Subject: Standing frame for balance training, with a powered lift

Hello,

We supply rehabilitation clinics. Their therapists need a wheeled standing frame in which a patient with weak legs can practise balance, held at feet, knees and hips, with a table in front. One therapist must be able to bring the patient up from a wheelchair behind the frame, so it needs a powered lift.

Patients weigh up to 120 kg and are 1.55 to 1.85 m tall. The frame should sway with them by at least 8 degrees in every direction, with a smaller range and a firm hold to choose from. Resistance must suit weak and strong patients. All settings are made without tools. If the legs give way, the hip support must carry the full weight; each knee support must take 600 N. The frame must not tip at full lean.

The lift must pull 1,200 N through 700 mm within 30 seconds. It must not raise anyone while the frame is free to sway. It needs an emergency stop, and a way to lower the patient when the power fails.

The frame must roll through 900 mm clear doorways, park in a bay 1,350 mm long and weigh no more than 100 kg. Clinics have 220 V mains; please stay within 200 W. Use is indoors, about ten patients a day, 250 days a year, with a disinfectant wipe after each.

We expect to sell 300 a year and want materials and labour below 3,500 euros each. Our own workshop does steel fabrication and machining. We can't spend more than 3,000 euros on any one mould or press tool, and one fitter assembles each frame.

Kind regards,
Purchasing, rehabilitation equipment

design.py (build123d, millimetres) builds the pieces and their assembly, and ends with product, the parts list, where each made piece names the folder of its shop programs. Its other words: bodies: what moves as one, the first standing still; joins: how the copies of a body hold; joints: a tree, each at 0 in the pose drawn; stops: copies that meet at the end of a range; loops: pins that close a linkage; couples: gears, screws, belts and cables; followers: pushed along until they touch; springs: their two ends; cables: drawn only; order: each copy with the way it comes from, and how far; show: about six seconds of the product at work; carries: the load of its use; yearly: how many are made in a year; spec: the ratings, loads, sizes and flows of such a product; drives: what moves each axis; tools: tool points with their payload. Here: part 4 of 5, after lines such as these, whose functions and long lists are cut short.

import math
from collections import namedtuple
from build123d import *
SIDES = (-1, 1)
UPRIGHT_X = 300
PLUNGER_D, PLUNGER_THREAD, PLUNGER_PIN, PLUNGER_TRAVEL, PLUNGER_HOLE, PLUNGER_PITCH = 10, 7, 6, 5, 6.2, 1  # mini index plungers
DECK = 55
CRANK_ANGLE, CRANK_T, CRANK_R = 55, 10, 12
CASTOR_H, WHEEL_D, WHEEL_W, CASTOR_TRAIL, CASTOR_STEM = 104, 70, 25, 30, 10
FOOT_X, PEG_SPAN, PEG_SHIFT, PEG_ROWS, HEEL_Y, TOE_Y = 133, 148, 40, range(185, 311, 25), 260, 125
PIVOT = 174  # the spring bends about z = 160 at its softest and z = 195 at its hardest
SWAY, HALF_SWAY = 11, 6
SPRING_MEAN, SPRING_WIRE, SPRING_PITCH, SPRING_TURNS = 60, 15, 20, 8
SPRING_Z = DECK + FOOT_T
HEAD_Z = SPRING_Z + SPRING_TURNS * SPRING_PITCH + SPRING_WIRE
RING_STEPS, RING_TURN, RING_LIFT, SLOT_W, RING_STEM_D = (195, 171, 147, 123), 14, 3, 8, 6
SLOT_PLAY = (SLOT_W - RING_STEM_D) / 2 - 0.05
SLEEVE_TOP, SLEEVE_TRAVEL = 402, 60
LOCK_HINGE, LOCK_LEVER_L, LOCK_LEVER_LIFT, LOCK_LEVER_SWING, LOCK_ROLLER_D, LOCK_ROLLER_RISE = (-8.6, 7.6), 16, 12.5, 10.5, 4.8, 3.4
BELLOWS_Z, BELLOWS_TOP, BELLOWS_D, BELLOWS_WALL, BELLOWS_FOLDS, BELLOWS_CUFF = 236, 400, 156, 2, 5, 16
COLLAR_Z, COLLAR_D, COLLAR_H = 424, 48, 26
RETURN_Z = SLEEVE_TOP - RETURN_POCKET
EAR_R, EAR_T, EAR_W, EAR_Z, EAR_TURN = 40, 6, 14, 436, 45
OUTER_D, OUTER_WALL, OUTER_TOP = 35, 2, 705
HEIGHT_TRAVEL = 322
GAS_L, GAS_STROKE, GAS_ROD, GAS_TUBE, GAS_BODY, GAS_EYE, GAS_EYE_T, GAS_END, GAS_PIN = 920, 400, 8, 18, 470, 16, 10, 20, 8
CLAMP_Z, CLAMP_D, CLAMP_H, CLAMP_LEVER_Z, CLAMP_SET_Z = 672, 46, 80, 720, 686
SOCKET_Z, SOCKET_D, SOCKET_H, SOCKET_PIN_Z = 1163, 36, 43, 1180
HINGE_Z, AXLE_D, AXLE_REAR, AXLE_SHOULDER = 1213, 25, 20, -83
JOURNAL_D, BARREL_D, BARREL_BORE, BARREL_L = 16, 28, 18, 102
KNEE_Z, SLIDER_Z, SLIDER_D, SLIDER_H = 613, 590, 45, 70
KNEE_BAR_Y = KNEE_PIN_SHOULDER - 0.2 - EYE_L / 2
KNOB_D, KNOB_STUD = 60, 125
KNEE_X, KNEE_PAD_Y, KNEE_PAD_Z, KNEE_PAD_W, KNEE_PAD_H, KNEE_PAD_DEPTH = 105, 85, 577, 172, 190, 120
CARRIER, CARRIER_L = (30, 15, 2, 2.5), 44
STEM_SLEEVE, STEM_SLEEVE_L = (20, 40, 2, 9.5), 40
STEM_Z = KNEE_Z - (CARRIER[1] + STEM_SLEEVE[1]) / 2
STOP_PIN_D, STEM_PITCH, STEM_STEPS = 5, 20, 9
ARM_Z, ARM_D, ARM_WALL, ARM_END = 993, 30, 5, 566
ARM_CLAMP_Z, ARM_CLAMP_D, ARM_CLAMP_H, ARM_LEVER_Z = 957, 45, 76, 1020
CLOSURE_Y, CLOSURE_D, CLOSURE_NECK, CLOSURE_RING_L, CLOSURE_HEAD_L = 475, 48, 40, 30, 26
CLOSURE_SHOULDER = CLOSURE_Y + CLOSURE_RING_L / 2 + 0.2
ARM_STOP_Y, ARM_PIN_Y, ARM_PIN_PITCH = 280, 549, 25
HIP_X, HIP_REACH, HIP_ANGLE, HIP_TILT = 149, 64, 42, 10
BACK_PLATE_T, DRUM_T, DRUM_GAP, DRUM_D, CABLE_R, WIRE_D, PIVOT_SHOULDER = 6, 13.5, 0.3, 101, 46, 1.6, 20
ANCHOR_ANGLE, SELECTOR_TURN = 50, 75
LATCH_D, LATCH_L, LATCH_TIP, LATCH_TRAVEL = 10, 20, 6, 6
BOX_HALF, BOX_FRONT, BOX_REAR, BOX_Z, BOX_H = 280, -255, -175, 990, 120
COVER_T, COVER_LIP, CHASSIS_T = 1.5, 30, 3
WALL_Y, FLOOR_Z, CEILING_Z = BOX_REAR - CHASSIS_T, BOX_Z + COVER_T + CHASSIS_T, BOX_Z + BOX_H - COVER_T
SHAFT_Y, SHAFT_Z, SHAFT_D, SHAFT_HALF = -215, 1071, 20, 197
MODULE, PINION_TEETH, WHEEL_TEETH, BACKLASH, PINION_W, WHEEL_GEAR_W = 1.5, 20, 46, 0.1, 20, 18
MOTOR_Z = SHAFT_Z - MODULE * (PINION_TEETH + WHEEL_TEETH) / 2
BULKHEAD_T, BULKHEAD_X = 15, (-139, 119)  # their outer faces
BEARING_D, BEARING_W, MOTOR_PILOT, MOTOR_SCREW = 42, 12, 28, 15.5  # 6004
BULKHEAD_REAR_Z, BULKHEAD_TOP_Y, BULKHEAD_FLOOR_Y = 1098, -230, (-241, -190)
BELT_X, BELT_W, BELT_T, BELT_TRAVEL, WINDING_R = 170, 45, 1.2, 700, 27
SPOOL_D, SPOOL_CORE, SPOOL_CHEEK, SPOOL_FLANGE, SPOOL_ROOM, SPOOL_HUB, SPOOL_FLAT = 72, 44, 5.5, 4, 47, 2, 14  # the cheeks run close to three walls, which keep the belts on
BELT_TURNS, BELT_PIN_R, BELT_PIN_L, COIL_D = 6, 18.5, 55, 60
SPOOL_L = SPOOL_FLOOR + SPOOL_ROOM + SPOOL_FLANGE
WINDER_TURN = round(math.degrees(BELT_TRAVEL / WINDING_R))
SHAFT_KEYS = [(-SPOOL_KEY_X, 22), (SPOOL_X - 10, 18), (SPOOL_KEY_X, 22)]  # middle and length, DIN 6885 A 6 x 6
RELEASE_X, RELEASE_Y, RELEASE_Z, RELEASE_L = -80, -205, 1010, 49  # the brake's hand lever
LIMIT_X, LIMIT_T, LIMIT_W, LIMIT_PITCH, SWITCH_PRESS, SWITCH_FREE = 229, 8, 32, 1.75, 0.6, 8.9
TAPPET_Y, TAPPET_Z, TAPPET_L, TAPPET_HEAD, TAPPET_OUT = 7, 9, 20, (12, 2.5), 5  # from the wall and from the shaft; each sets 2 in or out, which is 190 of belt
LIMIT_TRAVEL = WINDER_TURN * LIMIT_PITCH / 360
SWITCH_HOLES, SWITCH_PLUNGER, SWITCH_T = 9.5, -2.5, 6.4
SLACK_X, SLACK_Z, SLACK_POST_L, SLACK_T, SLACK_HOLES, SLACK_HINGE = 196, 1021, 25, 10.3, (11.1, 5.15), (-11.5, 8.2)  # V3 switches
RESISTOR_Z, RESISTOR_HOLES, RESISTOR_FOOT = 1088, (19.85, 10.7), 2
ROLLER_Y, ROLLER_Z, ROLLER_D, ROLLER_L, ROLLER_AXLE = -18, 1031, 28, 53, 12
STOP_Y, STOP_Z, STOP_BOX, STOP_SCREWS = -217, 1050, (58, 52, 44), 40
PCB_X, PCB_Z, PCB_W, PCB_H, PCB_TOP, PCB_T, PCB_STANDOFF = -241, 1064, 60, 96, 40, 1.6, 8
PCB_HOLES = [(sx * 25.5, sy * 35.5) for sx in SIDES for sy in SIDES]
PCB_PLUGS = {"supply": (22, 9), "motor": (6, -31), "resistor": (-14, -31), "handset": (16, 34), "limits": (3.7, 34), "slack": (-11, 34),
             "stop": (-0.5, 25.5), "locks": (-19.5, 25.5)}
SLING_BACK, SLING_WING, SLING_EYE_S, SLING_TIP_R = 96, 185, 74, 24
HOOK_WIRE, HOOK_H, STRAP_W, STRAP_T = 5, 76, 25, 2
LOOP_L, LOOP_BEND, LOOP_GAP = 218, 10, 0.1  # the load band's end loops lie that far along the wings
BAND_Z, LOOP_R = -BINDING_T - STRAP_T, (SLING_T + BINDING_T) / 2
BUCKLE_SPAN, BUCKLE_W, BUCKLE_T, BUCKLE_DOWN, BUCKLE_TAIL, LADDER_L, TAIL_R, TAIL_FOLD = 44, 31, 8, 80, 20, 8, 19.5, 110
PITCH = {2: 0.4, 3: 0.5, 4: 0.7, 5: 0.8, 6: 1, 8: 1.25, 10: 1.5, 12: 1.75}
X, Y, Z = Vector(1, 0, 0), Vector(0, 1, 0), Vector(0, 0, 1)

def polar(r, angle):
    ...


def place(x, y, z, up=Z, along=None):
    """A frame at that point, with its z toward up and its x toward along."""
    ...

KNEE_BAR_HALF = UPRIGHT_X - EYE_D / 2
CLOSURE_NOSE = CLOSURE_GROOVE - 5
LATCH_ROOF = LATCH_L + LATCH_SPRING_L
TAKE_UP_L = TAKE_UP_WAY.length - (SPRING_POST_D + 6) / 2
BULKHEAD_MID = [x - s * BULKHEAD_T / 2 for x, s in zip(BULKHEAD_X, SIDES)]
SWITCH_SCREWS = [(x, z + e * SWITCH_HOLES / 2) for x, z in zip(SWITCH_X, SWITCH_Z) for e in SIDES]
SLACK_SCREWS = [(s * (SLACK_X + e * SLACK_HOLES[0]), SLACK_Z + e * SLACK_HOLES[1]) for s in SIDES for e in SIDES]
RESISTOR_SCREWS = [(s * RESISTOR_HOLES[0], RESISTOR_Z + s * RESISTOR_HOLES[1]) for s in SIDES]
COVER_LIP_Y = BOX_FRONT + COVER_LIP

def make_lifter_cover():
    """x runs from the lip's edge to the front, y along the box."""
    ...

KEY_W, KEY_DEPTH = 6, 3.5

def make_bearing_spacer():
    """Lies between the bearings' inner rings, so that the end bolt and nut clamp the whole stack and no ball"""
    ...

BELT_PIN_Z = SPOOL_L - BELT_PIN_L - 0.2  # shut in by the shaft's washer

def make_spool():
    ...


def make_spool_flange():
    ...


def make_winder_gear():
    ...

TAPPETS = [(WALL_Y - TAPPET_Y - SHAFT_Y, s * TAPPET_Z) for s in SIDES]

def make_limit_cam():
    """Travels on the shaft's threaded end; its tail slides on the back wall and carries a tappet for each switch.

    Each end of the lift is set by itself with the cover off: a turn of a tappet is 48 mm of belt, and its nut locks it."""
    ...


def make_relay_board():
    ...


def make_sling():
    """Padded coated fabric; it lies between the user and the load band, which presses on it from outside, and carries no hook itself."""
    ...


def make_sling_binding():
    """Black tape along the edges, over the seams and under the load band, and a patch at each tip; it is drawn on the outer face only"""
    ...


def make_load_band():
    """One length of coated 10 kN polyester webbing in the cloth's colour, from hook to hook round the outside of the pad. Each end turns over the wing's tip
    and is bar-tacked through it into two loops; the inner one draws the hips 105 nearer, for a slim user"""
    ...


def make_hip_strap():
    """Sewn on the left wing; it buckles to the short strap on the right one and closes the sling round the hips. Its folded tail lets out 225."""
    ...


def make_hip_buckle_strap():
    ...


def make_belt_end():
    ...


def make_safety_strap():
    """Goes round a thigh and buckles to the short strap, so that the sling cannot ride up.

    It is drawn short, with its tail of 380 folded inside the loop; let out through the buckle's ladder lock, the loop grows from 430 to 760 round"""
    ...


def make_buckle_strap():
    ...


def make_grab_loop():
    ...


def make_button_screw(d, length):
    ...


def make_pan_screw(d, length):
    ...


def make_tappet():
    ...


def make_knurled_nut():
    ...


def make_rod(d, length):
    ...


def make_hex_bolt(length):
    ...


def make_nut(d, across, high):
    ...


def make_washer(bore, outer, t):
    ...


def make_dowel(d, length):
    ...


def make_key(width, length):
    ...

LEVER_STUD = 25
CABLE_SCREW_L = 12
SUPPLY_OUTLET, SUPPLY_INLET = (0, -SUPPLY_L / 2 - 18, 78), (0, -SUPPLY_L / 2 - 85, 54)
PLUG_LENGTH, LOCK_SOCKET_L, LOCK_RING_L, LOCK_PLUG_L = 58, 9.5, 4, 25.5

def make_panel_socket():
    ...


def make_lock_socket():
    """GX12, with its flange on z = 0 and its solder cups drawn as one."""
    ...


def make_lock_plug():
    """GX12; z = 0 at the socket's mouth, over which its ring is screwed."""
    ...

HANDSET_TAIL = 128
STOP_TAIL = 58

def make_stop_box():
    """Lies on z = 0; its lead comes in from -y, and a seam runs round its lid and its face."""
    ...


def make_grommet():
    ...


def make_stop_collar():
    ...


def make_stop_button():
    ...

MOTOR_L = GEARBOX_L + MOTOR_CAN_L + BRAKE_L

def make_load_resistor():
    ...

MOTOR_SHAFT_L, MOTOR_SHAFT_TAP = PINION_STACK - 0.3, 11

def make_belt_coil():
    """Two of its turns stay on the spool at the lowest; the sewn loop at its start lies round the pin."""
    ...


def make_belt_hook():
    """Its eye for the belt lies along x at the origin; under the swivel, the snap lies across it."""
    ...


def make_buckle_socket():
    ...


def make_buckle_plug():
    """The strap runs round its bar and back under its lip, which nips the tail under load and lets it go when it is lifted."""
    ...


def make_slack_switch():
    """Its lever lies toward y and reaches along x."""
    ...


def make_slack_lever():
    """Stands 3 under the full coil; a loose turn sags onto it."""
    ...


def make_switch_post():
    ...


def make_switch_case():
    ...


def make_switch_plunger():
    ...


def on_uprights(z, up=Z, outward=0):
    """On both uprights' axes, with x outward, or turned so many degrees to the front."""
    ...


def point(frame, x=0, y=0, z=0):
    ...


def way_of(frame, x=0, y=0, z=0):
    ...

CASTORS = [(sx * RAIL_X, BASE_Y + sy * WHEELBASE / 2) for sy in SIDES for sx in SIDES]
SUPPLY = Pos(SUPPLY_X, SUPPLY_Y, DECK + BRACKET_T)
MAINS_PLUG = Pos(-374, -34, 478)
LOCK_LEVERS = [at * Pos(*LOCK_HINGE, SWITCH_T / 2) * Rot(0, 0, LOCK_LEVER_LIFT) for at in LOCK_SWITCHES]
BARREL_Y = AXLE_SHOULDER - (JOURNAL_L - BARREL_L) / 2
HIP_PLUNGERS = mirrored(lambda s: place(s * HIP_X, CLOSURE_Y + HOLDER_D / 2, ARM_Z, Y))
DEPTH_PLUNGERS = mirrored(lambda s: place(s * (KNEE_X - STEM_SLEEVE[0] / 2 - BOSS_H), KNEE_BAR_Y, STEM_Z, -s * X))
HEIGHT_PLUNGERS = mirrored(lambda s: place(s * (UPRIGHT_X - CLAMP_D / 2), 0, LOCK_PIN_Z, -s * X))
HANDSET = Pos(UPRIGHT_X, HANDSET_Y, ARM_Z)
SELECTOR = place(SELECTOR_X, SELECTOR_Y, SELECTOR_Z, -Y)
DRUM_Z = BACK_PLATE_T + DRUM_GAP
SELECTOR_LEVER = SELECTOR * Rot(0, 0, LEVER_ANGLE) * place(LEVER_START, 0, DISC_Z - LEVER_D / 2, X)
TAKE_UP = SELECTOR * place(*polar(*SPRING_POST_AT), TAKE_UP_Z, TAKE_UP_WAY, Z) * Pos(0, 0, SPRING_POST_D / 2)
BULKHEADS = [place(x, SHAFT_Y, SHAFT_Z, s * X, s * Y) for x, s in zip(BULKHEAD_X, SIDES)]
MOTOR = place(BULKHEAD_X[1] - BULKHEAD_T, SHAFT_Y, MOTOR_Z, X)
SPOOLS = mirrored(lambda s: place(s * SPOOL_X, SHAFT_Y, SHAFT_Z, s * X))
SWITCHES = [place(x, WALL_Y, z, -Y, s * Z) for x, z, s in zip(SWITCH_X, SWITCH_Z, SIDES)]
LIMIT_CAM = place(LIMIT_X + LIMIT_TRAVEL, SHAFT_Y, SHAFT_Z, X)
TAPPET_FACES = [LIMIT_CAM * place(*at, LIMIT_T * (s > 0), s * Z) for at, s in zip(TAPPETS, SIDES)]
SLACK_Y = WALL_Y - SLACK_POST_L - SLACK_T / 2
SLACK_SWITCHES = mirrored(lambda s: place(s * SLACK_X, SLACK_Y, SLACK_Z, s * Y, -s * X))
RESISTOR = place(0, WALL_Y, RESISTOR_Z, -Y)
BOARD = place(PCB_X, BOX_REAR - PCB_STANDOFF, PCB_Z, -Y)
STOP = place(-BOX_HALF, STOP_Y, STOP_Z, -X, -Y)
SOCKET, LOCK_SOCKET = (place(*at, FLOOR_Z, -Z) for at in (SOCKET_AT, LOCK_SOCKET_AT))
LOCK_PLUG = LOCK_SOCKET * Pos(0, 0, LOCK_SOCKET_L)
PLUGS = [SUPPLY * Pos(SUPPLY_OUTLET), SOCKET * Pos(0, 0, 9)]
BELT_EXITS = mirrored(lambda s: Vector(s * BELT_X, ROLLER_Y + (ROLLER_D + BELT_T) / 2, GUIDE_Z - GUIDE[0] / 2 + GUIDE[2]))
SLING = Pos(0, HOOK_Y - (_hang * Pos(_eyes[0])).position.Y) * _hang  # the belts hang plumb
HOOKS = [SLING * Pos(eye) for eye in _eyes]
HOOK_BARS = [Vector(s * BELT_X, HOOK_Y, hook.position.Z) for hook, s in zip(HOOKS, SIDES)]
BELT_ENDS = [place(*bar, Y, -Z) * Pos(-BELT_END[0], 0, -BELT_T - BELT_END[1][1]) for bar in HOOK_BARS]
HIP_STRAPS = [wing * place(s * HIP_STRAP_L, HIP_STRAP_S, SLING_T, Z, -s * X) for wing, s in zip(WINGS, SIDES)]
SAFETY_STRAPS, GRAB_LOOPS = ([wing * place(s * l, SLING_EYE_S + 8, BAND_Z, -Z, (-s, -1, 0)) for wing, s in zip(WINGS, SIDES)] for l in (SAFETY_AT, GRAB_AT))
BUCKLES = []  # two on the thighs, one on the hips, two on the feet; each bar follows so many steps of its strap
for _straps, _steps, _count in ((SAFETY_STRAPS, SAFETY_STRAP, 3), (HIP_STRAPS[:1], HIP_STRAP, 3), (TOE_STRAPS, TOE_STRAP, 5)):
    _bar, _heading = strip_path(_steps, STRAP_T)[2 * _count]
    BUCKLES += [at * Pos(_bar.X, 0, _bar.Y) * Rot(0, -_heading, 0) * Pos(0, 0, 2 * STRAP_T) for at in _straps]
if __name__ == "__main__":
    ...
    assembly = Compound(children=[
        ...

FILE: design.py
        place(BULKHEAD_X[0] + BEARING_W, SHAFT_Y, SHAFT_Z, X) * make_bearing_spacer(),  # Bearing spacer-1
        *[place(x, SHAFT_Y + SHAFT_D / 2 - KEY_DEPTH, SHAFT_Z, Y) * make_key(KEY_W, length) for x, length in SHAFT_KEYS[::2]],  # Spool key
        place(SHAFT_KEYS[1][0], SHAFT_Y + SHAFT_D / 2 - KEY_DEPTH, SHAFT_Z, Y) * make_key(KEY_W, SHAFT_KEYS[1][1]),  # Gear key-1
        BULKHEADS[1] * make_winder_gear(),  # Winder gear-1
        *[at * make_spool() for at in SPOOLS],  # Spool
        *[at * Pos(0, 0, SPOOL_L - SPOOL_FLANGE) * make_spool_flange() for at in SPOOLS],  # Spool flange
        *[place(s * BELT_X - BELT_W / 2, SHAFT_Y, SHAFT_Z, X) * make_belt_coil() for s in SIDES],  # Wound belt
        *[at * Pos(-BELT_PIN_R, 0, BELT_PIN_Z) * make_dowel(5, BELT_PIN_L) for at in SPOOLS],  # Belt pin
        *[at * Pos(0, 0, SPOOL_L) * make_washer(13, 37, 3) for at in SPOOLS],  # Shaft washer
        SPOOLS[0] * Pos(0, 0, SPOOL_L + 3) * make_hex_bolt(20),  # Shaft bolt-1
        SPOOLS[1] * Pos(0, 0, SPOOL_L + 3) * make_nut(12, 18, 6),  # Shaft nut-1
        place(SHAFT_HALF + 60, SHAFT_Y, SHAFT_Z, X) * make_rod(12, 80),  # Limit screw-1
        LIMIT_CAM * make_limit_cam(),  # Limit cam-1
        *[at * Pos(0, 0, TAPPET_OUT - TAPPET_HEAD[1]) * make_tappet() for at in TAPPET_FACES],  # Tappet
        *[at * place(0, 0, -LIMIT_T, -Z) * make_knurled_nut() for at in TAPPET_FACES],  # Tappet nut
        *[at * make_switch_case() for at in SWITCHES],  # Limit switch
        *[at * place(SWITCH_PLUNGER, SWITCH_FREE - pressed, SWITCH_T / 2, Y) * make_switch_plunger() for at, pressed in zip(SWITCHES, (0, SWITCH_PRESS))],  # Switch plunger
        *[place(x, WALL_Y - SWITCH_T, z, -Y) * make_pan_screw(2, 10) for x, z in SWITCH_SCREWS],  # Switch screw
        *[place(x, WALL_Y, z, -Y) * make_switch_post() for x, z in SLACK_SCREWS],  # Switch post
        *[at * make_slack_switch() for at in SLACK_SWITCHES],  # Slack switch
        *[at * Pos(SLACK_HINGE) * make_slack_lever() for at in SLACK_SWITCHES],  # Slack lever
        *[place(x, SLACK_Y - SLACK_T / 2, z, -Y) * make_pan_screw(3, 16) for x, z in SLACK_SCREWS],  # Slack switch screw
        RESISTOR * make_load_resistor(),  # Load resistor-1
        *[place(x, WALL_Y - RESISTOR_FOOT, z, -Y) * make_pan_screw(3, 6) for x, z in RESISTOR_SCREWS],  # Resistor screw
        *[BOARD * Pos(x, y, -PCB_STANDOFF) * make_washer(3, 4.2, PCB_STANDOFF) for x, y in PCB_HOLES],  # Standoff
        BOARD * make_relay_board(),  # Relay board-1
        *[BOARD * Pos(x, y, PCB_T) * make_pan_screw(3, 6) for x, y in PCB_HOLES],  # Relay board screw
        STOP * make_stop_box(),  # Stop box-1
        STOP * Pos(0, 0, STOP_BOX[2]) * make_stop_collar(),  # Stop switch-1
        STOP * Pos(0, 0, STOP_BOX[2]) * make_stop_button(),  # Stop button-1
        *[STOP * place(s * STOP_SCREWS / 2, 0, -CHASSIS_T, -Z) * make_pan_screw(4, 12) for s in SIDES],  # Stop box screw
        STOP * place(0, 0, -CHASSIS_T, -Z) * make_grommet(),  # Grommet-1
        SOCKET * make_panel_socket(),  # Handset socket-1
        SOCKET * Pos(0, 0, CHASSIS_T) * make_nut(16, 19, 2.5),  # Socket nut-1
        LOCK_SOCKET * make_lock_socket(),  # Lock socket-1
        LOCK_SOCKET * Pos(0, 0, CHASSIS_T) * make_nut(12, 14, 2),  # Lock socket nut-1
        LOCK_PLUG * make_lock_plug(),  # Lock plug-1
        place(0, COVER_LIP_Y, BOX_Z, Z, -Y) * make_lifter_cover(),  # Lifter cover-1
        *[at * make_button_screw(5, 12) for x in BULKHEAD_MID for at in (place(x, BULKHEAD_FLOOR_Y[0], BOX_Z, -Z), Pos(x, BULKHEAD_TOP_Y, BOX_Z + BOX_H))],  # Cover screw

        *[at * make_belt_end() for at in BELT_ENDS],  # Belt end
        *[at * make_belt_hook() for at in HOOKS],  # Belt hook
        SLING * make_sling(),  # Sling-1
        SLING * make_sling_binding(),  # Sling binding-1
        SLING * Pos(0, SLING_EYE_S, BAND_Z) * make_load_band(),  # Load band-1
        HIP_STRAPS[0] * make_hip_strap(),  # Hip strap-1
        HIP_STRAPS[1] * make_hip_buckle_strap(),  # Hip buckle strap-1
        *[at * make_safety_strap() for at in SAFETY_STRAPS],  # Safety strap
        *[at * Pos(0, 0, STRAP_T + LOOP_GAP) * make_buckle_strap() for at in SAFETY_STRAPS],  # Buckle strap
        *[at * make_buckle_plug() for at in BUCKLES],  # Buckle plug
        *[at * Pos(BUCKLE_SPAN, 0) * Rot(0, 0, 180) * make_buckle_socket() for at in BUCKLES],  # Buckle socket
        *[at * make_grab_loop() for at in GRAB_LOOPS],  # Grab loop
    ])


# ---------------------------------------------------------------- The product

STEEL, STRONG_STEEL, STAINLESS, ALUMINIUM, ACETAL = "mild steel S235", "structural steel S355", "stainless steel 304", "aluminium 6061-T6", "acetal (POM)"
BLUE, BLACK, BRIGHT, ZINC, PLASTIC = "#7f9fd8 paint", "black paint", "chrome", "zinc steel", "black plastic"
MADE = {
    (STEEL, BLUE): ["Cross plate", "Castor arm", "Ledge", "Spring cylinder", "Supply bracket", "Collar", "Collar ear", "Socket", "Hinge barrel",
                    "Frame side", "Frame cross", "Selector arm", "Back plate", "Cable stop", "Quadrant", "Selector lever"],
    (STEEL, BLACK): ["Chassis", "Belt guide", "Lifter beam", "Post sleeve", "Lifter cover", "Knee plate", "Hip holder", "Hip stay", "Hip plate"],
    (STEEL, ZINC): ["Spring foot", "Spring head", "Spool flange", "Bearing spacer"],
    (STEEL, BRIGHT): ["Height clamp", "Hinge cap", "Knee slider", "Knee pin", "Arm clamp", "Closure bush"],
    (STAINLESS, BRIGHT): ["Knee eye", "Knee bar", "Knee carrier", "Stem sleeve", "Screw boss", "Plunger boss", "Knee stem", "Lifter post"],
    (STRONG_STEEL, BLUE): ["Side rail", "Hinge axle", "Selector disc"],
    (STRONG_STEEL, BRIGHT): ["Pelvic arm", "Closure ring", "Closure hook", "Crossbar"],
    ("alloy steel 25CrMo4+QT", BRIGHT): ["Outer tube", "Inner tube"],
    ("spring steel", "blackened steel"): ["Main spring"],
    (STAINLESS, "stainless steel"): ["Return spring", "Latch spring", "Take-up spring", "Roller axle"],
    ("hardened shaft steel", "blackened steel"): ["Winder shaft"],
    ("alloy steel 42CrMo4", "blackened steel"): ["Winder gear", "Pinion", "Latch bolt"],
    (ALUMINIUM, "aluminium"): ["Bearing bulkhead", "Motor bulkhead", "Pinion bridge", "Spool"],
    (ALUMINIUM, BLUE): ["Cable drum"],
    (ACETAL, PLASTIC): ["Lock sleeve", "Slide bush", "Liner", "Guide roller", "Limit cam"],
    (ACETAL, "white plastic"): ["Resistance ring"],
    ("HDPE", PLASTIC): ["Heel cup"],
    ("plywood", "beech"): ["Front board", "Footboard", "Table"],
    ("foam", "black foam"): ["Knee pad", "Hip pad", "Belly pad"],
    ("foam", "white foam"): ["Arm grip"],
    ("rubber EPDM", "black rubber"): ["Bellows"],
    ("coated fabric", "#1d2f66 fabric"): ["Sling", "Load band"],
    ("coated fabric", "black fabric"): ["Toe strap", "Toe buckle strap", "Sling binding", "Hip strap", "Hip buckle strap", "Safety strap", "Buckle strap"],
    ("coated fabric", "#e0c020 fabric"): ["Grab loop"],
    ("FR4", "green"): ["Relay board"],
}
STANDARD = {
    "TAPPING 4.8x22": ["Board screw", "Toe screw", "Bracket screw", "Table screw"], "TAPPING 2.2x13": ["Lock switch screw"],
    "ISO4762 M4x8": ["Supply screw"], "ISO4762 M4x10": ["Pinion screw"], "ISO4762 M6x40": ["Bridge screw"], "ISO4762 M10x25": ["Foot screw"], "ISO4026 M6x6": ["Collar screw"], "ISO4026 M5x5": ["Clamp screw"],
    "ISO7380 M5x12": ["Bulkhead screw", "Cover screw"], "ISO7380 M5x16": ["Drum screw"], "ISO7380 M8x70": ["Roller screw"],
    "ISO10642 M6x16": ["Hinge screw"], "ISO10642 M5x25": ["Motor screw"],
    "ISO7045 M2x10": ["Switch screw"], "ISO7045 M3x6": ["Relay board screw", "Resistor screw"], "ISO7045 M3x16": ["Slack switch screw"], "ISO7045 M4x12": ["Stop box screw"],
    "ISO4017 M12x20": ["Shaft bolt"], "ISO4035 M12": ["Shaft nut"], "ISO4035 M8": ["Pivot nut"], "ISO7040 M8": ["Roller nut"], "ISO7040 M6": ["Post nut"], "DIN466 M3": ["Tappet nut"],
    "STANDOFF M3x8": ["Standoff"], "ROD M6x100": ["Latch rod"], "ROD M12x80": ["Limit screw"], "ISO2338 5x55": ["Belt pin"],
    "BEARING 6004": ["Bearing outer ring", "Bearing inner ring"], "BEARING 6900": ["Pinion bearing outer ring", "Pinion bearing inner ring"],
}


def thread(male, d, start, end, pitch=None, at=(0, 0)):
    return {"male": male, "d": d, "pitch": pitch or PITCH[d], "from": [*at, start], "to": [*at, end]}


def bought(name, material, finish, grams, *threads):
    return {"bought": name, "material": material, "finish": finish, "grams": grams, **({"threads": list(threads)} if threads else {})}


CASTOR = "twin-wheel swivel castor 70 mm with total brake, stem M10, 100 kg"
GEARMOTOR = "planetary gearbox motor 24 V 75 W, 100:1, 22 rpm, 18 N m, 450 N side load at 12 mm, stepped shaft end, with a spring-applied 0.5 N m brake and its hand release"
MICROSWITCH = "microswitch 20 x 10 x 6.4 with pin plunger, 5 A 250 V"
STOP_SWITCH = "emergency stop button in an enclosure 58 x 52 x 44, 30 mm head, latching, 2 NC 10 A"
LEVER_SWITCH = "V3 microswitch 28 x 16 x 10.3 with a 50 mm lever, 0.1 N, 5 A 250 V"
ROLLER_SWITCH = "microswitch 20 x 10 x 6.4 with roller lever 16, 5 A 250 V"
SNAP_HOOK = "swivel snap hook sewn onto 45 mm webbing, 5 kN"
BUCKLE = "side-release buckle for 25 mm webbing, with a ladder lock in its plug, 1 kN"
GAS_SPRING = f"gas spring {GAS_ROD}/{GAS_TUBE}, stroke {GAS_STROKE}, {GAS_L} between its eyes, 160 N, damped"
PLUNGER = f"mini index plunger M{PLUNGER_D} x {PLUNGER_PITCH}, hardened {PLUNGER_PIN} mm pin, with rest position"
BRIGHT_PLUNGER, PLUNGER_SCREW = f"{PLUNGER} and steel knob", thread(True, PLUNGER_D, 0, -PLUNGER_THREAD, PLUNGER_PITCH)
CLAMP_LEVER = bought("adjustable clamping lever M8 x 25, lever 78 mm, zinc, with brass tip", "zinc die casting", BLACK, 136, thread(True, 8, 0, -LEVER_STUD))
UNITS = {
    "Castor head": bought(CASTOR, "steel", ZINC, 130, thread(True, CASTOR_STEM, 0, CRANK_T)),
    "Castor fork": bought(CASTOR, "steel", ZINC, 250),
    "Castor wheels": bought(CASTOR, "polypropylene with TPE tread", "#9a9da0 plastic", 170),
    "Toe washer": bought("large or penny washer ISO7093 M5, 15 x 1, zinc steel", "mild steel", "blackened steel", 1.2),
    "Bracket washer": bought("large or penny washer M5, 20 x 1.5, black steel", "mild steel", "blackened steel", 3.4),
    "Pinion washer": bought("large or penny washer ISO7093 M4, 12 x 1, zinc steel", "mild steel", ZINC, 0.8),
    "Pinion shim": bought("shim ring 10 x 16 x 1, steel, DIN 988", "steel strip, cold rolled", "bright steel", 1),
    "Tappet": bought("knurled thumb screw DIN 653 M3 x 20, low, head 12 x 2.5", "stainless steel 303", "stainless steel", 3.2, thread(True, 3, 0, -TAPPET_L)),
    "Shaft washer": bought("large or penny washer ISO7093 M12, 37 x 3, zinc steel", "mild steel", ZINC, 22),
    "Heel peg": bought("half-length grooved pin ISO 8745 8 x 45, stainless", "stainless steel 303", "stainless steel", 18),
    "Ring stem": bought("half-length grooved pin ISO 8745 6 x 40, stainless", "stainless steel 303", "stainless steel", 9),
    "Stop pin": bought("grooved pin with neck DIN 1469 6 x 30", "free-cutting steel", "bright steel", 6.5),
    "Spring post": bought("grooved pin with neck DIN 1469 4 x 16", "free-cutting steel", "bright steel", 1.5),
    "Gas spring": bought(GAS_SPRING, "steel", BLACK, 290),
    "Gas spring rod": bought(GAS_SPRING, "steel", BRIGHT, 215),
    **dict.fromkeys(("Height plunger", "Hip plunger"), bought(PLUNGER, "steel", ZINC, 7, PLUNGER_SCREW)),
    **dict.fromkeys(("Height pin", "Hip pin"), bought(PLUNGER, "hardened stainless steel with a PA6 knob", PLASTIC, 8)),
    "Depth plunger": bought(BRIGHT_PLUNGER, "steel", ZINC, 7, PLUNGER_SCREW),
    "Depth pin": bought(BRIGHT_PLUNGER, "hardened stainless steel", "stainless steel", 27),
    "Cuff tie": bought("cable tie 4.8 x 430, black", "PA66", PLASTIC, 2.5),
    "Wire nipple": bought("Bowden barrel nipple 6 x 11, cast on its wire", "zinc", ZINC, 2),
    "Supply": bought("medical power supply 220 V to 24 V 8 A 200 W, class II, fused, with mains cord", "ABS", PLASTIC, 2600),
    "Mains plug": bought("moulded two-pole mains plug on the supply's cord, 250 V 10 A", "PVC", PLASTIC, 45),
    "Cable plug": bought("keyed circular plug, moulded on a coiled lead, 24 V 8 A", "PVC", PLASTIC, 20),
    "Handset socket": bought("keyed circular panel socket M16, 3 poles", "PA6", PLASTIC, 8, thread(True, 16, 0, 9, 1)),
    "Socket nut": bought("thin panel nut M16x1, hexagon 19, 2.5 thick, brass", "brass", "nickel", 2.6, thread(False, 16, 0, 2.5, 1)),
    "Lock socket": bought("keyed circular panel socket M12, 4 poles, 5 A", "zinc alloy, nickel plated", "nickel", 6.2, thread(True, 12, 0, LOCK_SOCKET_L, 1)),
    "Lock socket nut": bought("thin panel nut M12x1, hexagon 14, 2 thick, brass", "brass", "nickel", 1, thread(False, 12, 0, 2, 1)),
    "Lock plug": bought("keyed circular cable plug with a screwed ring M12, 4 poles, 5 A", "zinc alloy, nickel plated", "nickel", 12.6, thread(False, 12, 0, -LOCK_RING_L, 1)),
    "Handset": bought("handset with up and down buttons, hook and coiled lead, 24 V", "ABS", PLASTIC, 110),
    "Ring knob": bought("ball knob DIN 319 L25, press-on for a 6 mm pin, black", "phenolic plastic", PLASTIC, 11),
    "Lever knob": bought("ball knob DIN 319 C25, M6, black", "phenolic plastic", PLASTIC, 11, thread(False, 6, 0, 11)),
    "Cable adjuster": bought("Bowden cable adjuster M6", "brass", "nickel", 4, thread(True, 6, 0, -CABLE_SCREW_L)),
    "Nipple screw": bought("Bowden nipple screw M6", "brass", "nickel", 3, thread(True, 6, 0, -CABLE_SCREW_L)),
    "Bush pin": bought("spring pin ISO 8752 4 x 5", "spring steel", "blackened steel", 0.3),
    "Socket pin": bought("spring pin ISO 8752 8 x 36", "spring steel", "blackened steel", 8.5),
    "Head pin": bought("spring pin ISO 8752 8 x 50", "spring steel", "blackened steel", 12),
    "Wire pin": bought("spring pin ISO 8752 5 x 24", "spring steel", "blackened steel", 2.2),
    "Stem stop pin": bought("spring pin ISO 8752 5 x 22, stainless", "stainless spring steel", "stainless steel", 2),
    "Arm stop pin": bought("spring pin ISO 8752 5 x 36, stainless", "stainless spring steel", "stainless steel", 3.3),
    "Height lever": CLAMP_LEVER, "Arm lever": CLAMP_LEVER, "Closure lever": CLAMP_LEVER,
    "Closure pin": bought("ball detent pin 6 x 30 with pull ring, stainless", STAINLESS, "stainless steel", 11),
    "Hinge bush": bought("flanged composite bush 16 x 18 x 17, flange 24", "mild steel strip with sintered bronze and PTFE lining", "tin-plated steel", 8.3),
    "Knee knob": bought("round hand knob 60 mm with stud M10 x 125, with brass tip", "PA6 on a steel stud", PLASTIC, 120, thread(True, 10, 0, -KNOB_STUD)),
    "Knee circlip": bought("circlip DIN 471 18 x 1.2", "spring steel", "blackened steel", 1.1),
    "Closure circlip": bought("circlip DIN 471 40 x 1.75", "spring steel", "blackened steel", 6),
    "Post screw": bought("wing screw M6 x 40, DIN 316, zinc steel", "steel", ZINC, 19, thread(True, 6, 0, -40)),
    "Width screw": bought("star knob 40 mm with stud M6 x 16, DIN 6336", "PA6 on a steel stud", PLASTIC, 20, thread(True, 6, 0, -16)),
    "Arm plug": bought("ribbed end plug for tube 30 x 5", "polyethylene", PLASTIC, 3),
    "Frame plug": bought("ribbed end plug for tube 40 x 20 x 2", "polyethylene", PLASTIC, 5),
    "Pivot screw": bought("shoulder screw ISO 7379 10 x 20 M8, zinc plated", "alloy steel 12.9", ZINC, 27, thread(True, 8, -PIVOT_SHOULDER, -PIVOT_SHOULDER - 13)),
    "Gearmotor case": bought(GEARMOTOR, "aluminium and steel", "dark grey paint", 2200, *(thread(False, 5, 0, -14, at=(sx * MOTOR_SCREW, sy * MOTOR_SCREW)) for sx in SIDES for sy in SIDES)),
    "Gearmotor shaft": bought(GEARMOTOR, "steel C45", "bright steel", 100, thread(False, 4, MOTOR_SHAFT_L, MOTOR_SHAFT_L - MOTOR_SHAFT_TAP)),
    "Brake release": bought(GEARMOTOR, "steel", "red paint", 11),
    "Load resistor": bought("wire-wound resistor 18 ohm 50 W in an aluminium case", "aluminium", "gold", 32),
    "Pinion key": bought("parallel key DIN6885 A 5 x 5 x 16, steel C45", "steel C45", "bright steel", 2.9),
    "Gear key": bought("parallel key DIN6885 A 6 x 6 x 18, steel C45", "steel C45", "bright steel", 4.7),
    "Spool key": bought("parallel key DIN6885 A 6 x 6 x 22, steel C45", "steel C45", "bright steel", 5.8),
    "Wound belt": bought("polyester webbing 45 x 1.2, 12 kN, with a sewn loop", "fabric", "black fabric", 55),
    "Belt end": bought(SNAP_HOOK, "fabric", "black fabric", 6),
    "Belt hook": bought(SNAP_HOOK, STAINLESS, "stainless steel", 60),
    "Buckle plug": bought(BUCKLE, "acetal", PLASTIC, 3),
    "Buckle socket": bought(BUCKLE, "acetal", PLASTIC, 6),
    "Limit switch": bought(MICROSWITCH, "pbt", PLASTIC, 1.6),
    "Switch plunger": bought(MICROSWITCH, "pbt", "red plastic", 0.02),
    "Lock switch": bought(ROLLER_SWITCH, "pbt", PLASTIC, 1.6),
    "Lock switch lever": bought(ROLLER_SWITCH, "stainless steel 301", "stainless steel", 0.25),
    "Slack switch": bought(LEVER_SWITCH, "pbt", PLASTIC, 6),
    "Slack lever": bought(LEVER_SWITCH, "stainless spring steel", "stainless steel", 1),
    "Switch post": bought("hexagon spacer M3 x 25, male and female, brass", "brass", "nickel", 5.5, thread(True, 3, 0, -6), thread(False, 3, SLACK_POST_L, SLACK_POST_L - 8)),
    "Stop box": bought(STOP_SWITCH, "PC", PLASTIC, 50, *(thread(False, 4, 0, 11, at=(s * STOP_SCREWS / 2, 0)) for s in SIDES)),
    "Grommet": bought("rubber cable bush for a 14 mm hole, bore 8", "rubber", "black rubber", 1),
    "Stop switch": bought(STOP_SWITCH, "PA6", "yellow plastic", 25),
    "Stop button": bought(STOP_SWITCH, "PA6", "red plastic", 8),
}
PIECES = {name: {"folder": name.lower().replace(" ", "_").replace("-", "_"), "material": material, "finish": finish} for (material, finish), names in MADE.items() for name in names}
PIECES |= {name: {"bought": size} for size, names in STANDARD.items() for name in names} | UNITS
for name in ("Drum screw", "Hinge screw", "Supply screw"):
    PIECES[name]["finish"] = ZINC
PIECES["Limit cam"]["threads"] = [thread(False, 12, 0, LIMIT_T), *(thread(False, 3, 0, LIMIT_T, at=at) for at in TAPPETS)]


def of(numbers, *names):
    """The copies of these pieces that have this number, or these numbers."""
    return [f"{name}-{k}" for name in names for k in (numbers if isinstance(numbers, (tuple, range)) else [numbers])]


def upto(count):
    return range(1, count + 1)


PAIR = (1, 2)
HANDS = [(1, -1, "left"), (2, 1, "right")]

BODIES = {
    "base": ["Cross plate-1"],
    "table": [*of(PAIR, "Frame side", "Hinge barrel", "Lifter post", "Cable stop", "Belt guide", "Post sleeve", "Post screw", "Post nut", "Roller axle", "Roller screw", "Roller nut",
                  "Bearing outer ring", "Limit switch", "Slack switch", "Resistor screw", "Stop box screw", "Bridge screw"),
              *of(upto(4), "Hinge bush", "Frame plug", "Bulkhead screw", "Motor screw", "Switch screw", "Switch post", "Slack switch screw", "Standoff", "Relay board screw", "Cover screw"),
              *of(upto(5), "Table screw"), "Cable plug-2",
              *of(1, "Frame cross", "Table", "Belly pad", "Selector arm", "Back plate", "Quadrant", "Pivot screw", "Pivot nut", "Spring post", "Take-up spring", "Chassis", "Lifter beam",
                  "Bearing bulkhead", "Motor bulkhead", "Gearmotor case", "Pinion bridge", "Pinion bearing outer ring", "Load resistor", "Relay board", "Stop box", "Stop switch", "Grommet",
                  "Handset socket", "Socket nut", "Lock socket", "Lock socket nut", "Lock plug", "Lifter cover")],
    "selector": [*of(1, "Cable drum", "Stop pin", "Selector disc", "Selector lever", "Latch spring"), *of(PAIR, "Drum screw", "Wire nipple")],
    "latch": of(1, "Latch bolt", "Latch rod", "Lever knob"),
    "knee bar": ["Knee bar-1", *of(PAIR, "Knee eye")],
    "closure": of(1, "Crossbar", "Closure ring", "Closure hook"),
    "winder": [*of(1, "Winder shaft", "Bearing spacer", "Gear key", "Winder gear", "Shaft bolt", "Shaft nut", "Limit screw"),
               *of(PAIR, "Bearing inner ring", "Spool key", "Spool", "Spool flange", "Wound belt", "Belt pin", "Shaft washer")],
    "motor shaft": of(1, "Gearmotor shaft", "Pinion key", "Pinion", "Pinion shim", "Pinion bearing inner ring", "Pinion washer", "Pinion screw"),
    "brake release": ["Brake release-1"],
    "limit cam": ["Limit cam-1", *of(PAIR, "Tappet", "Tappet nut")],
    "stop button": ["Stop button-1"],
    "sling": [*of(1, "Sling", "Sling binding", "Load band", "Hip strap", "Hip buckle strap"), *of(PAIR, "Belt hook", "Safety strap", "Buckle strap", "Grab loop"),
              *of(upto(3), "Buckle plug", "Buckle socket")],
}
for k in upto(4):
    BODIES |= {f"castor {k}": of(k, "Castor fork"), f"wheel {k}": of(k, "Castor wheels")}
for k, s, hand in HANDS:
    two = (2 * k - 1, 2 * k)
    BODIES |= {f"{hand} {name}": members for name, members in {
        "heel cup": [*of(k, "Heel cup"), *of(two, "Heel peg")],
        "ring": of(k, "Resistance ring", "Ring stem", "Ring knob"),
        "spring": of(k, "Main spring"),
        "upright": [*of(k, "Spring head", "Head pin", "Outer tube", "Gas spring rod", "Collar", "Collar ear", "Collar screw", "Cable adjuster", "Return spring", "Liner", "Height clamp", "Height lever", "Height plunger"),
                    *of(two, "Clamp screw"), f"Wire pin-{2 * k}"] + ["Mains plug-1"] * (s < 0),  # the plug hangs loose on its cord, which lies over the height lever
        "lock sleeve": [*of(k, "Lock sleeve", "Lock switch", "Nipple screw", "Bellows", "Cuff tie"), *of(two, "Lock switch screw")],  # the bellows' lower cuff stays on the cylinder
        "lock switch lever": of(k, "Lock switch lever"),
        "height pin": of(k, "Height pin"),
        "column": [*of(k, "Inner tube", "Gas spring", "Slide bush", "Socket", "Socket pin", "Hinge axle", "Hinge cap", "Hinge screw"), *of(two, "Bush pin")],
        "knee slider": of(k, "Knee slider", "Knee pin", "Knee knob", "Knee circlip"),
        "knee carrier": of(k, "Knee carrier", "Stem sleeve", "Screw boss", "Width screw", "Plunger boss", "Depth plunger"),
        "depth pin": of(k, "Depth pin"),
        "knee pad": of(k, "Knee stem", "Stem stop pin", "Knee plate", "Knee pad"),
        "arm": of(k, "Arm clamp", "Arm lever", "Pelvic arm", "Arm grip", "Arm plug", "Arm stop pin") + ["Handset-1"] * (s > 0),
        "closure pin": of(k, "Closure pin"),
        "closure bush": of(k, "Closure bush", "Closure lever") + ["Closure circlip-1"] * (s < 0),
        "hip pad": of(k, "Hip holder", "Hip plunger", "Hip stay", "Hip plate", "Hip pad"),
        "hip pin": of(k, "Hip pin"),
        "roller": of(k, "Guide roller"),
        "belt": of(k, "Belt end"),
        "switch plunger": of(k, "Switch plunger"),
        "slack lever": of(k, "Slack lever"),
    }.items()}

JOINS = [["Table-1", "Belly pad-1", "glue"], ["Frame cross-1", "Selector arm-1", "weld"], ["Selector arm-1", "Back plate-1", "weld"], ["Quadrant-1", "Back plate-1", "weld"],
         ["Selector disc-1", "Selector lever-1", "weld"], ["Stop pin-1", "Cable drum-1", "press"], ["Spring post-1", "Back plate-1", "press"], ["Handset-1", "Pelvic arm-2", "rests"],
         ["Closure ring-1", "Crossbar-1", "weld"], ["Closure hook-1", "Crossbar-1", "weld"], ["Closure circlip-1", "Closure bush-1", "snap"],
         ["Sling binding-1", "Sling-1", "sew"], ["Load band-1", "Sling-1", "sew"], ["Load band-1", "Sling binding-1", "sew"],
         ["Hip strap-1", "Sling-1", "sew"], ["Hip buckle strap-1", "Sling-1", "sew"], ["Buckle socket-3", "Hip buckle strap-1", "sew"],
         *([f"Buckle socket-{n + 3}", f"Toe buckle strap-{n}", "sew"] for n in PAIR),
         *([copy, "Chassis-1", "press"] for copy in ("Grommet-1", *of(upto(4), "Standoff"))), ["Pinion bearing outer ring-1", "Pinion bridge-1", "press"],
         ["Cable plug-1", "Supply-1", "press"], ["Cable plug-2", "Handset socket-1", "press"]]  # both are plugged in by hand
for k, s, hand in HANDS:
    JOINS += [[f"{a}-{k}", f"{b}-{k}", how] for how, pairs in {
        "weld": [("Collar", "Collar ear"), ("Socket", "Hinge axle"), ("Hinge barrel", "Frame side"), ("Knee slider", "Knee pin"), ("Knee carrier", "Stem sleeve"), ("Screw boss", "Knee carrier"),
                 ("Plunger boss", "Stem sleeve"), ("Knee stem", "Knee plate"), ("Arm clamp", "Pelvic arm"), ("Hip holder", "Hip stay"), ("Hip stay", "Hip plate"), ("Spring cylinder", "Side rail")],
        "press": [("Head pin", "Spring head"), ("Head pin", "Gas spring rod"), ("Socket pin", "Socket"), ("Socket pin", "Gas spring"),
                  ("Stem stop pin", "Knee stem"), ("Arm stop pin", "Pelvic arm"),
                  ("Ring stem", "Resistance ring"), ("Ring knob", "Ring stem"), ("Arm grip", "Pelvic arm"), ("Arm plug", "Pelvic arm"),
                  ("Main spring", "Spring head")],  # it is screwed on tight, and on the foot in the same way
        "glue": [("Outer tube", "Spring head"), ("Knee pad", "Knee plate"), ("Hip pad", "Hip plate")],
        "snap": [("Knee circlip", "Knee pin")],
        "clamp": [("Cuff tie", "Bellows")],
        "sew": [("Buckle strap", "Safety strap"), ("Buckle socket", "Buckle strap")],
    }.items() for a, b in pairs]
    JOINS += [[f"{a}-{k}", f"{b}-1", how] for a, b, how in [
        ("Side rail", "Cross plate", "weld"), ("Spring cylinder", "Cross plate", "weld"), ("Frame side", "Frame cross", "weld"), ("Lifter post", "Frame cross", "weld"), ("Cable stop", "Back plate", "weld"),
        ("Knee eye", "Knee bar", "weld"), ("Belt guide", "Chassis", "weld"), ("Belt guide", "Lifter beam", "weld"), ("Post sleeve", "Lifter beam", "weld"),
        ("Bearing inner ring", "Winder shaft", "press"), ("Bearing outer ring", ("Bearing bulkhead", "Motor bulkhead")[k - 1], "press"),
        ("Safety strap", "Load band", "sew"), ("Grab loop", "Load band", "sew")]]
    JOINS += [[f"{a}-{n}", f"{b}-{k}", how] for n in (k, k + 2) for a, b, how in [
        ("Castor arm", "Side rail", "weld"), ("Ledge", "Side rail", "weld"), ("Hinge bush", "Hinge barrel", "press"), ("Frame plug", "Frame side", "press")]]
    JOINS += [[f"{a}-{n}", f"{b}-{k}", "press"] for n in (2 * k - 1, 2 * k) for a, b in (("Heel peg", "Heel cup"), ("Bush pin", "Inner tube"))]
    JOINS += [[f"Wire pin-{n}", f"{plug}-{k}", "press"] for n, plug in ((2 * k - 1, "Spring foot"), (2 * k, "Spring head"))]


def joint(name, kind, on, moves, at, axis, span=None, **more):
    return {"name": name, "type": kind, "on": on, "moves": moves, "at": list(at), "axis": list(axis), **({"range": span} if span else {}), **more}


def stop(name, at, *between):
    return {"joint": name, "at": at, "between": list(between)}


ARM_UP, ARM_DOWN = SOCKET_Z - ARM_CLAMP_Z - ARM_CLAMP_H, CLAMP_Z + CLAMP_H - ARM_CLAMP_Z
KNEE_UP, KNEE_DOWN = CLAMP_Z - SLIDER_Z - SLIDER_H, COLLAR_Z + COLLAR_H - SLIDER_Z
KNEE_OUT, KNEE_IN = KNEE_BAR_HALF - CARRIER_L / 2 - KNEE_X, KNEE_PAD_W - 2 * KNEE_X
KNEE_FORWARD = KNEE_BAR_Y + STEM_SLEEVE_L / 2 - KNEE_PAD_Y
CLOSURE_FORWARD = ARM_STOP_Y + STOP_PIN_D / 2 - CLOSURE_SHOULDER - CLOSURE_NOSE
CLOSURE_OFF = ARM_END + 10 - CLOSURE_SHOULDER - CLOSURE_NOSE
HIP_IN, HIP_OUT, PIN_OUT, SLING_SWING = -155, 84.5, 70, 15
RELEASE_SWING, SLACK_SWING = 9.6, 10
HEIGHT_PINS_OUT, DEPTH_PINS_OUT, HIP_PINS_OUT = ({f"{hand} {name} pin": PLUNGER_TRAVEL for _, _, hand in HANDS} for name in ("height", "depth", "hip"))
KNEES_CLEAR = {"left knee height": KNEE_DOWN, **{f"{hand} knee depth": -STEM_STEPS * STEM_PITCH for _, _, hand in HANDS}}
HELD = {"left height": 0, "left knee height": 0, "left arm height": 0, "left closure": 0}

JOINTS, STOPS = [], []
for k, (x, y) in enumerate(CASTORS, 1):
    JOINTS += [joint(f"swivel {k}", "hinge", "base", f"castor {k}", (x, y, CASTOR_H), Z),
               joint(f"wheel {k}", "hinge", f"castor {k}", f"wheel {k}", (x, y - CASTOR_TRAIL, WHEEL_D / 2), X)]

for k, s, hand in HANDS:
    x = s * UPRIGHT_X
    JOINTS += [
        joint(f"{hand} pitch", "hinge", "base", f"{hand} spring", (x, 0, PIVOT), X, [-SWAY, SWAY], flexes=f"Main spring-{k}", after={**HELD, f"{hand} roll": 0}),
        joint(f"{hand} roll", "hinge", f"{hand} spring", f"{hand} upright", (x, 0, PIVOT), Y, [-SWAY, SWAY], flexes=f"Main spring-{k}", after={**HELD, f"{hand} pitch": 0}),
        joint(f"{hand} resistance", "turn-slide", "base", f"{hand} ring", (x, 0, RING_STEPS[0]), Z, {"turn": [-RING_TURN, 0], "slide": [RING_STEPS[-1] - RING_STEPS[0], RING_LIFT + 2 * SLOT_PLAY]},
              holds_by=of(k, "Ring stem", "Spring cylinder"), after={f"{hand} resistance.slide": RING_LIFT, f"{hand} resistance.turn": -RING_TURN}),
        joint(f"{hand} lock", "slide", f"{hand} upright", f"{hand} lock sleeve", (x, 0, SLEEVE_TOP), Z, [-SLEEVE_TRAVEL, 0]),
        joint(f"{hand} lock switch", "hinge", f"{hand} lock sleeve", f"{hand} lock switch lever", point(LOCK_LEVERS[k - 1]), way_of(LOCK_LEVERS[k - 1], z=-1), [0, LOCK_LEVER_SWING]),
        joint(f"{hand} height", "slide", f"{hand} upright", f"{hand} column", (x, 0, OUTER_TOP), Z, [-HEIGHT_TRAVEL, 0], holds_by=of(k, "Height lever", "Inner tube"),
              after={**HEIGHT_PINS_OUT, "left arm height": ARM_UP, **DEPTH_PINS_OUT, **KNEES_CLEAR}),
        joint(f"{hand} knee height", "slide", f"{hand} upright", f"{hand} knee slider", (x, 0, KNEE_Z), Z, [KNEE_DOWN, KNEE_UP], holds_by=of(k, "Knee knob", "Outer tube")),
        joint(f"{hand} arm height", "slide", f"{hand} column", f"{hand} arm", (x, 0, ARM_Z), Z, [ARM_DOWN, ARM_UP], holds_by=of(k, "Arm lever", "Inner tube"),
              after={**HIP_PINS_OUT, "left hip pad": HIP_OUT, "right hip pad": HIP_OUT}),
        joint(f"{hand} closure", "slide", f"{hand} arm", f"{hand} closure bush", (x, CLOSURE_Y, ARM_Z), Y, [CLOSURE_FORWARD, CLOSURE_OFF], holds_by=of(k, "Closure lever", "Pelvic arm"), comes_out=True,
              after={"left closure pin": PIN_OUT, "right closure pin": PIN_OUT}),
        joint(f"{hand} closure pin", "slide", f"{hand} arm", f"{hand} closure pin", (x, ARM_PIN_Y, ARM_Z), Z, [0, PIN_OUT], comes_out=True),
        joint(f"{hand} heel cup", "slide", "base", f"{hand} heel cup", (s * FOOT_X, HEEL_Y, DECK), Z, [0, 25], comes_out=True),
    ]
    STOPS += [*(stop(f"{hand} {axis}", e * SWAY, *of(k, "Spring head", "Spring cylinder")) for axis in ("pitch", "roll") for e in SIDES),
              stop(f"{hand} lock", -SLEEVE_TRAVEL, *of(k, "Lock sleeve", "Spring cylinder")),
              stop(f"{hand} height", 0, *of(k, "Slide bush", "Liner")), stop(f"{hand} height", -HEIGHT_TRAVEL, *of(k, "Inner tube", "Head pin")),
              stop(f"{hand} knee height", KNEE_UP, *of(k, "Knee slider", "Height clamp")), stop(f"{hand} knee height", KNEE_DOWN, *of(k, "Knee slider", "Collar")),
              stop(f"{hand} arm height", ARM_UP, *of(k, "Arm clamp", "Socket")), stop(f"{hand} arm height", ARM_DOWN, *of(k, "Arm clamp", "Height clamp")),
              stop(f"{hand} closure", CLOSURE_FORWARD, *of(k, "Closure bush", "Arm stop pin"))]
JOINTS += [
    joint("table hinge", "hinge", "left column", "table", (-UPRIGHT_X, BARREL_Y - BARREL_L / 2, HINGE_Z), Y),
    joint("knee hinge", "hinge", "left knee slider", "knee bar", (-UPRIGHT_X, KNEE_BAR_Y, KNEE_Z), Y),
    joint("closure hinge", "hinge", "left closure bush", "closure", (-UPRIGHT_X, CLOSURE_Y, ARM_Z), Y),
    joint("selector", "hinge", "table", "selector", point(SELECTOR, z=DRUM_Z), -Y, [0, SELECTOR_TURN], holds_by=["Latch bolt-1", "Quadrant-1"], after={"latch": LATCH_TRAVEL}),
    joint("latch", "slide", "selector", "latch", point(SELECTOR_LEVER), way_of(SELECTOR_LEVER, z=1), [0, LATCH_TRAVEL]),
    joint("winder", "hinge", "table", "winder", (0, SHAFT_Y, SHAFT_Z), X, [0, WINDER_TURN]),
    joint("motor", "hinge", "table", "motor shaft", point(MOTOR), X),
    joint("brake release", "hinge", "table", "brake release", (RELEASE_X, RELEASE_Y, RELEASE_Z), Z, [-RELEASE_SWING, RELEASE_SWING], holds_by=["Brake release-1", "Gearmotor case-1"]),
    joint("limit cam", "slide", "table", "limit cam", (LIMIT_X, SHAFT_Y, SHAFT_Z), X, [-LIMIT_TRAVEL, 0]),
    *(joint(f"{hand} belt", "cord", "table", f"{hand} belt", BELT_EXITS[k - 1], -Z, [0, BELT_TRAVEL]) for k, _, hand in HANDS),
    joint("sling", "hinge", "left belt", "sling", HOOK_BARS[0], X, [0, SLING_SWING], holds_by="load"),
    joint("stop button", "slide", "table", "stop button", point(STOP, z=STOP_BOX[2]), X, [0, 4], holds_by=["Stop button-1", "Stop switch-1"]),
]
STOPS += [stop("selector", turn, "Stop pin-1", "Back plate-1") for turn in (0, SELECTOR_TURN)]
STOPS += [stop("latch", 0, "Lever knob-1", "Selector lever-1"), stop("latch", LATCH_TRAVEL, "Latch bolt-1", "Selector lever-1")]
for k, s, hand in HANDS:
    JOINTS += [
        joint(f"{hand} knee width", "slide", "knee bar", f"{hand} knee carrier", (s * KNEE_X, KNEE_BAR_Y, KNEE_Z), s * X, [KNEE_IN, KNEE_OUT], holds_by=[f"Width screw-{k}", "Knee bar-1"]),
        joint(f"{hand} knee depth", "slide", f"{hand} knee carrier", f"{hand} knee pad", (s * KNEE_X, KNEE_BAR_Y, STEM_Z), Y, [KNEE_FORWARD, 0], holds_by=of(k, "Depth pin", "Knee stem"), after=DEPTH_PINS_OUT),
        joint(f"{hand} hip pad", "slide", "closure", f"{hand} hip pad", (s * HIP_X, CLOSURE_Y, ARM_Z), s * X, [HIP_IN, HIP_OUT], holds_by=[f"Hip pin-{k}", "Crossbar-1"], after=HIP_PINS_OUT),
        *(joint(f"{hand} {name} pin", "slide", f"{hand} {on}", f"{hand} {name} pin", point(at), way_of(at, z=1), [0, PLUNGER_TRAVEL], holds_by=of(k, f"{name.title()} pin", f"{name.title()} plunger"))
          for name, on, at in (("height", "upright", HEIGHT_PLUNGERS[k - 1]), ("depth", "knee carrier", DEPTH_PLUNGERS[k - 1]), ("hip", "hip pad", HIP_PLUNGERS[k - 1]))),
        joint(f"{hand} slack switch", "hinge", "table", f"{hand} slack lever", point(SLACK_SWITCHES[k - 1], *SLACK_HINGE), way_of(SLACK_SWITCHES[k - 1], z=-1), [0, SLACK_SWING],
              holds_by=of(k, "Slack lever", "Slack switch")),
        joint(f"{hand} roller", "hinge", "table", f"{hand} roller", (s * BELT_X, ROLLER_Y, ROLLER_Z), X),
        joint(f"{hand} limit switch", "slide", "table", f"{hand} switch plunger", point(SWITCHES[k - 1], SWITCH_PLUNGER, SWITCH_FREE, SWITCH_T / 2), s * X, [-SWITCH_PRESS * (s > 0), 1 - SWITCH_PRESS * (s > 0)]),
    ]
    STOPS += [stop(f"{hand} knee width", KNEE_OUT, *of(k, "Knee carrier", "Knee eye")), stop(f"{hand} knee width", KNEE_IN, *of(PAIR, "Knee pad")),
              stop(f"{hand} knee depth", 0, *of(k, "Stem stop pin", "Stem sleeve")), stop(f"{hand} knee depth", KNEE_FORWARD, *of(k, "Knee plate", "Stem sleeve"))]

LOOPS = [{"between": [bar, f"right {side}"], "at": [UPRIGHT_X, y, z], "axis": list(Y)} for bar, side, y, z in [
    ("table", "column", BARREL_Y - BARREL_L / 2, HINGE_Z), ("knee bar", "knee slider", KNEE_BAR_Y, KNEE_Z), ("closure", "closure bush", CLOSURE_Y, ARM_Z)]]
LOOPS.append({"between": ["sling", "right belt"], "at": list(HOOK_BARS[1]), "axis": list(X)})

COUPLES = [
    {"follows": "motor", "drive": "winder", "ratio": -WHEEL_TEETH / PINION_TEETH, "between": ["Pinion-1", "Winder gear-1"]},
    *({"follows": f"{hand} belt", "drive": "winder", "ratio": BELT_TRAVEL / WINDER_TURN, "drum": f"Wound belt-{k}"} for k, _, hand in HANDS),  # at the coil's mean radius
    {"follows": "limit cam", "drive": "winder", "ratio": -LIMIT_PITCH / 360, "between": ["Limit cam-1", "Limit screw-1"]},
    *({"follows": f"{hand} lock", "drive": "selector", "ratio": -SLEEVE_TRAVEL / SELECTOR_TURN, "cable": True} for _, _, hand in HANDS),
    # No gearing joins the two sides: the table frame, the knee bar and the closure tie them, and two hands move them together
    {"follows": "right height", "drive": "left height", "ratio": 1, "between": ["Hinge axle-2", "Hinge bush-2"]},
    {"follows": "right knee height", "drive": "left knee height", "ratio": 1, "between": ["Knee pin-2", "Knee eye-2"]},
    {"follows": "right arm height", "drive": "left arm height", "ratio": 1, "between": ["Closure bush-2", "Closure hook-1"]},
]
FOLLOWERS = [{"joint": f"{hand} {switch}", "between": of(k, *between), "toward": -1} for k, _, hand in HANDS
             for switch, between in (("limit switch", ("Switch plunger", "Tappet")), ("lock switch", ("Lock switch lever", "Spring head")))]
SPRINGS = [{"copy": f"{name}-{k}", "from": [low.replace("#", hand), [s * UPRIGHT_X + r, 0, z0]], "to": [high.replace("#", hand), [s * UPRIGHT_X + r, 0, z1]]} for k, s, hand in HANDS for name, r, low, z0, high, z1 in [
    ("Main spring", SPRING_MEAN / 2, "base", SPRING_Z + SPRING_WIRE / 2, "# upright", HEAD_Z - SPRING_WIRE / 2),
    ("Return spring", 0, "# lock sleeve", RETURN_Z, "# upright", COLLAR_Z), ("Bellows", 0, "base", BELLOWS_Z, "# lock sleeve", BELLOWS_TOP)]]
SPRINGS.append({"copy": "Take-up spring-1", "from": ["table", point(TAKE_UP)], "to": ["selector", point(TAKE_UP, z=TAKE_UP_L)]})
SPRINGS.append({"copy": "Latch spring-1", "from": ["latch", point(SELECTOR_LEVER, z=LATCH_L)], "to": ["selector", point(SELECTOR_LEVER, z=LATCH_ROOF)]})


def via(body, at, heading):
    return [body, [round(v, 2) for v in Vector(at)], [round(v, 3) for v in Vector(heading).normalized()]]


def along(body, frame, at, heading):
    return via(body, point(frame, *at), way_of(frame, *heading))


def coiled(runs, radius, pitch):
    """A coiled lead along (body, point) stations, at three points to the turn."""
    way, turns = [], 0
    for (body, start), (_, end) in zip(runs, runs[1:]):
        step = Vector(end) - Vector(start)
        frame, count = Plane(start, x_dir=step.cross(Y), z_dir=step), round(3 * step.length / pitch)
        for k in range(count):
            way.append(along(body, frame.location, (*polar(radius, 120 * turns), step.length * k / count), (*polar(radius, 120 * turns + 90), pitch / math.tau)))
            turns += 1
    return way


def cable(d, *through, finish="black rubber"):
    return {"d": d, "finish": finish, "through": list(through)}


def board_plug(name, heading):
    return along("table", BOARD, (*PCB_PLUGS[name], 14), (0, 0, heading))


EAR_FRAMES = on_uprights(0, Z, EAR_TURN)
SHEATHS = [[via("table", (-378, -275, 1086), (-3, 1, -2.4)), via("table", (-435, -225, 1012), (0, 1, -1.2)), via("left column", (-405, -125, 905), (0.7, 1, -1)), via("left upright", (-336, -46, 760), (0.1, 0.2, -1))],
           [via("table", (90, -228, 1214), (1, 0.5, 0.05)), via("table", (225, -150, 1196), (1, 0.9, -0.45)), via("right column", (305, -70, 1100), (0.3, 0.5, -1)), via("right upright", (330, -34, 760), -Z)]]
LOCK_LEADS = [[via("left upright", (-336, -42, 760), (-0.1, -0.2, 1)), via("left column", (-334, -48, 925), (0.1, -0.2, 1)), via("left column", (-326, -84, 935), (0.3, -0.6, -1)), via("table", (-285, -160, 820), (0.5, -1, 0))],
              [via("right upright", (330, -30, 760), Z), via("right column", (322, -44, 960), (-0.1, -0.2, 1)), via("table", (225, -160, 998), (-1, -0.2, 0)), via("table", (100, -170, 998), -X), via("table", (-200, -170, 998), -X),
               via("table", (-240, -172, 945), (-0.3, 0, -1)), via("table", (-252, -184, 915), (-0.4, -1, 0))]]
UPPER_WAYS = [(BOX_FRONT + y, CEILING_Z - z) for y, z in ((4.5, 5.5), (7.5, 2.5), (4, 2))]  # through the bulkheads' upper front corners
LOWER_WAYS = [(SHAFT_Y + y, MOTOR_Z + z) for y, z in ((-8, 0), (-6, -6), (-3, -10))]  # in front of the left slack switch, and through the bearing bulkhead


def lane(way, start, end):
    return [via("table", (x, *way), X) for x in (start, end)]


# Supply rails
#   220 V mains, 1 A: mains plug -> cord -> fused class II supply on the base.
#   24 V, 8 A: supply -> keyed plug -> coiled lead -> stop button (first contact, breaks the plus) -> relay board J1, 5 A fuse F1.
#   24 V for the keys and the brake, 1 A: fuse F2 -> J7 -> stop button (second contact) -> J3. So the stop closes the brake even while the sinking user drives the motor as a generator.
#   5 V, 10 mA: regulator U4, from whichever key is shut, for the current watch.
# Loads and inputs
#   Gearmotor, 3.1 A rated: bridge driver U1 -> shunt R8 -> J2 -> four-core motor lead. U1 holds the current to 3.5 A, so the belts never pull more than 1.5 x the rated load.
#   Brake, 0.3 A: a key and its switches -> Q1 -> J2 -> motor lead. Q1 conducts only while U1 reports no fault and current flows in the motor's own lead,
#     so the brake opens once the motor pulls, and closes when a key, a switch, the driver or a motor wire lets go.
#   Load resistor, 1.3 A: J6 -> two wires. Relay K1 leaves it across the motor except in lifting; it takes what the sinking user gives back, also without power.
#   Handset, two buttons: J3 -> socket -> keyed plug -> coiled lead.
#   Up: key -> upper limit switch (J4, opens) -> left and right lock switch in series (J8 -> socket -> keyed plug; each closes once its own sleeve is home) -> U1, K1 and Q1.
#   Down: key -> lower limit switch (J4, opens) -> both slack switches (J5, open under a loose turn) -> U1 and Q1.
#     Each switch has a two-core lead of its own. Those of the lock switches are coiled for the sleeves' travel, and tied to the lock wires' sheaths
CABLES = [
    cable(6.5, along("base", SUPPLY, SUPPLY_INLET, -Y), via("base", (-478, -215, 250), (0, 0.2, 1)), via("base", (-410, -150, 375), (1, 1, 1)), via("left upright", (-348, -62, 480), (0.1, 0.3, 1)),
          via("left upright", (-350, -24, 700), (0, 0.1, 1)), via("left upright", (-350, 0, 733), Y), via("left upright", (-352, 22, 695), (0, -0.1, -1)), along("left upright", MAINS_PLUG, (0, 0, 70), -Z)),
    cable(4.5, along("base", PLUGS[0], (0, 0, PLUG_LENGTH), Z), via("base", (-394, -100, 290), (0.1, -0.3, 1)),
          *coiled([("base", (-385, -100, 325)), ("left upright", (-345, -85, 445)), ("left upright", (-338, -62, 580)), ("left upright", (-322, -62, 780)), ("left column", (-314, -62, 930))], 11, 34),
          via("left column", (-316, -100, 915), (0, -1, -1)), via("table", (-312, -160, 850), -Y), along("table", STOP, (0, -STOP_TAIL - 22, STOP_BOX[2] / 2), Y)),
    cable(3.5, along("table", PLUGS[1], (0, 0, PLUG_LENGTH), Z), via("table", (-220, -198, 885), (1, 0.3, -1)),
          *coiled([("table", (-205, -190, 868)), ("table", (-112, -165, 761)), ("knee bar", (-5, -150, 678)), ("knee bar", (143, -146, 652)), ("knee bar", (268, -100, 668)), ("right upright", (345, -48, 735))], 5.5, 11),
          via("right upright", (352, 0, 760), (0, 1, 0.3)), via("right arm", (325, 130, 790), (-0.2, 1, 0.1)), along("right arm", HANDSET, (0, 0, -HANDSET_TAIL), Z)),
    cable(4.5, *(along("table", STOP, (0, -1.4, z), -Z) for z in (11, -6)), via("table", (-238, -222, 1066), (1, 0, 0.5)), board_plug("supply", -1)),
    cable(2.5, *(along("table", STOP, (0, 2.4, z), -Z) for z in (11, -6)), via("table", (-252, -218, 1076), (1, 0, 1.5)), board_plug("stop", -1)),
    cable(5.5, board_plug("motor", 1), *lane(LOWER_WAYS[0], -212, BULKHEAD_MID[0]), along("table", MOTOR, (LOWER_WAYS[0][0] - SHAFT_Y, 0, -MOTOR_L), Z)),
    cable(3.5, along("table", SOCKET, (0, 0, -14), -Z), via("table", (-246, -234, 1040), Z), via("table", (-238, -228, 1088), (1, 0.5, 1)), board_plug("handset", -1)),
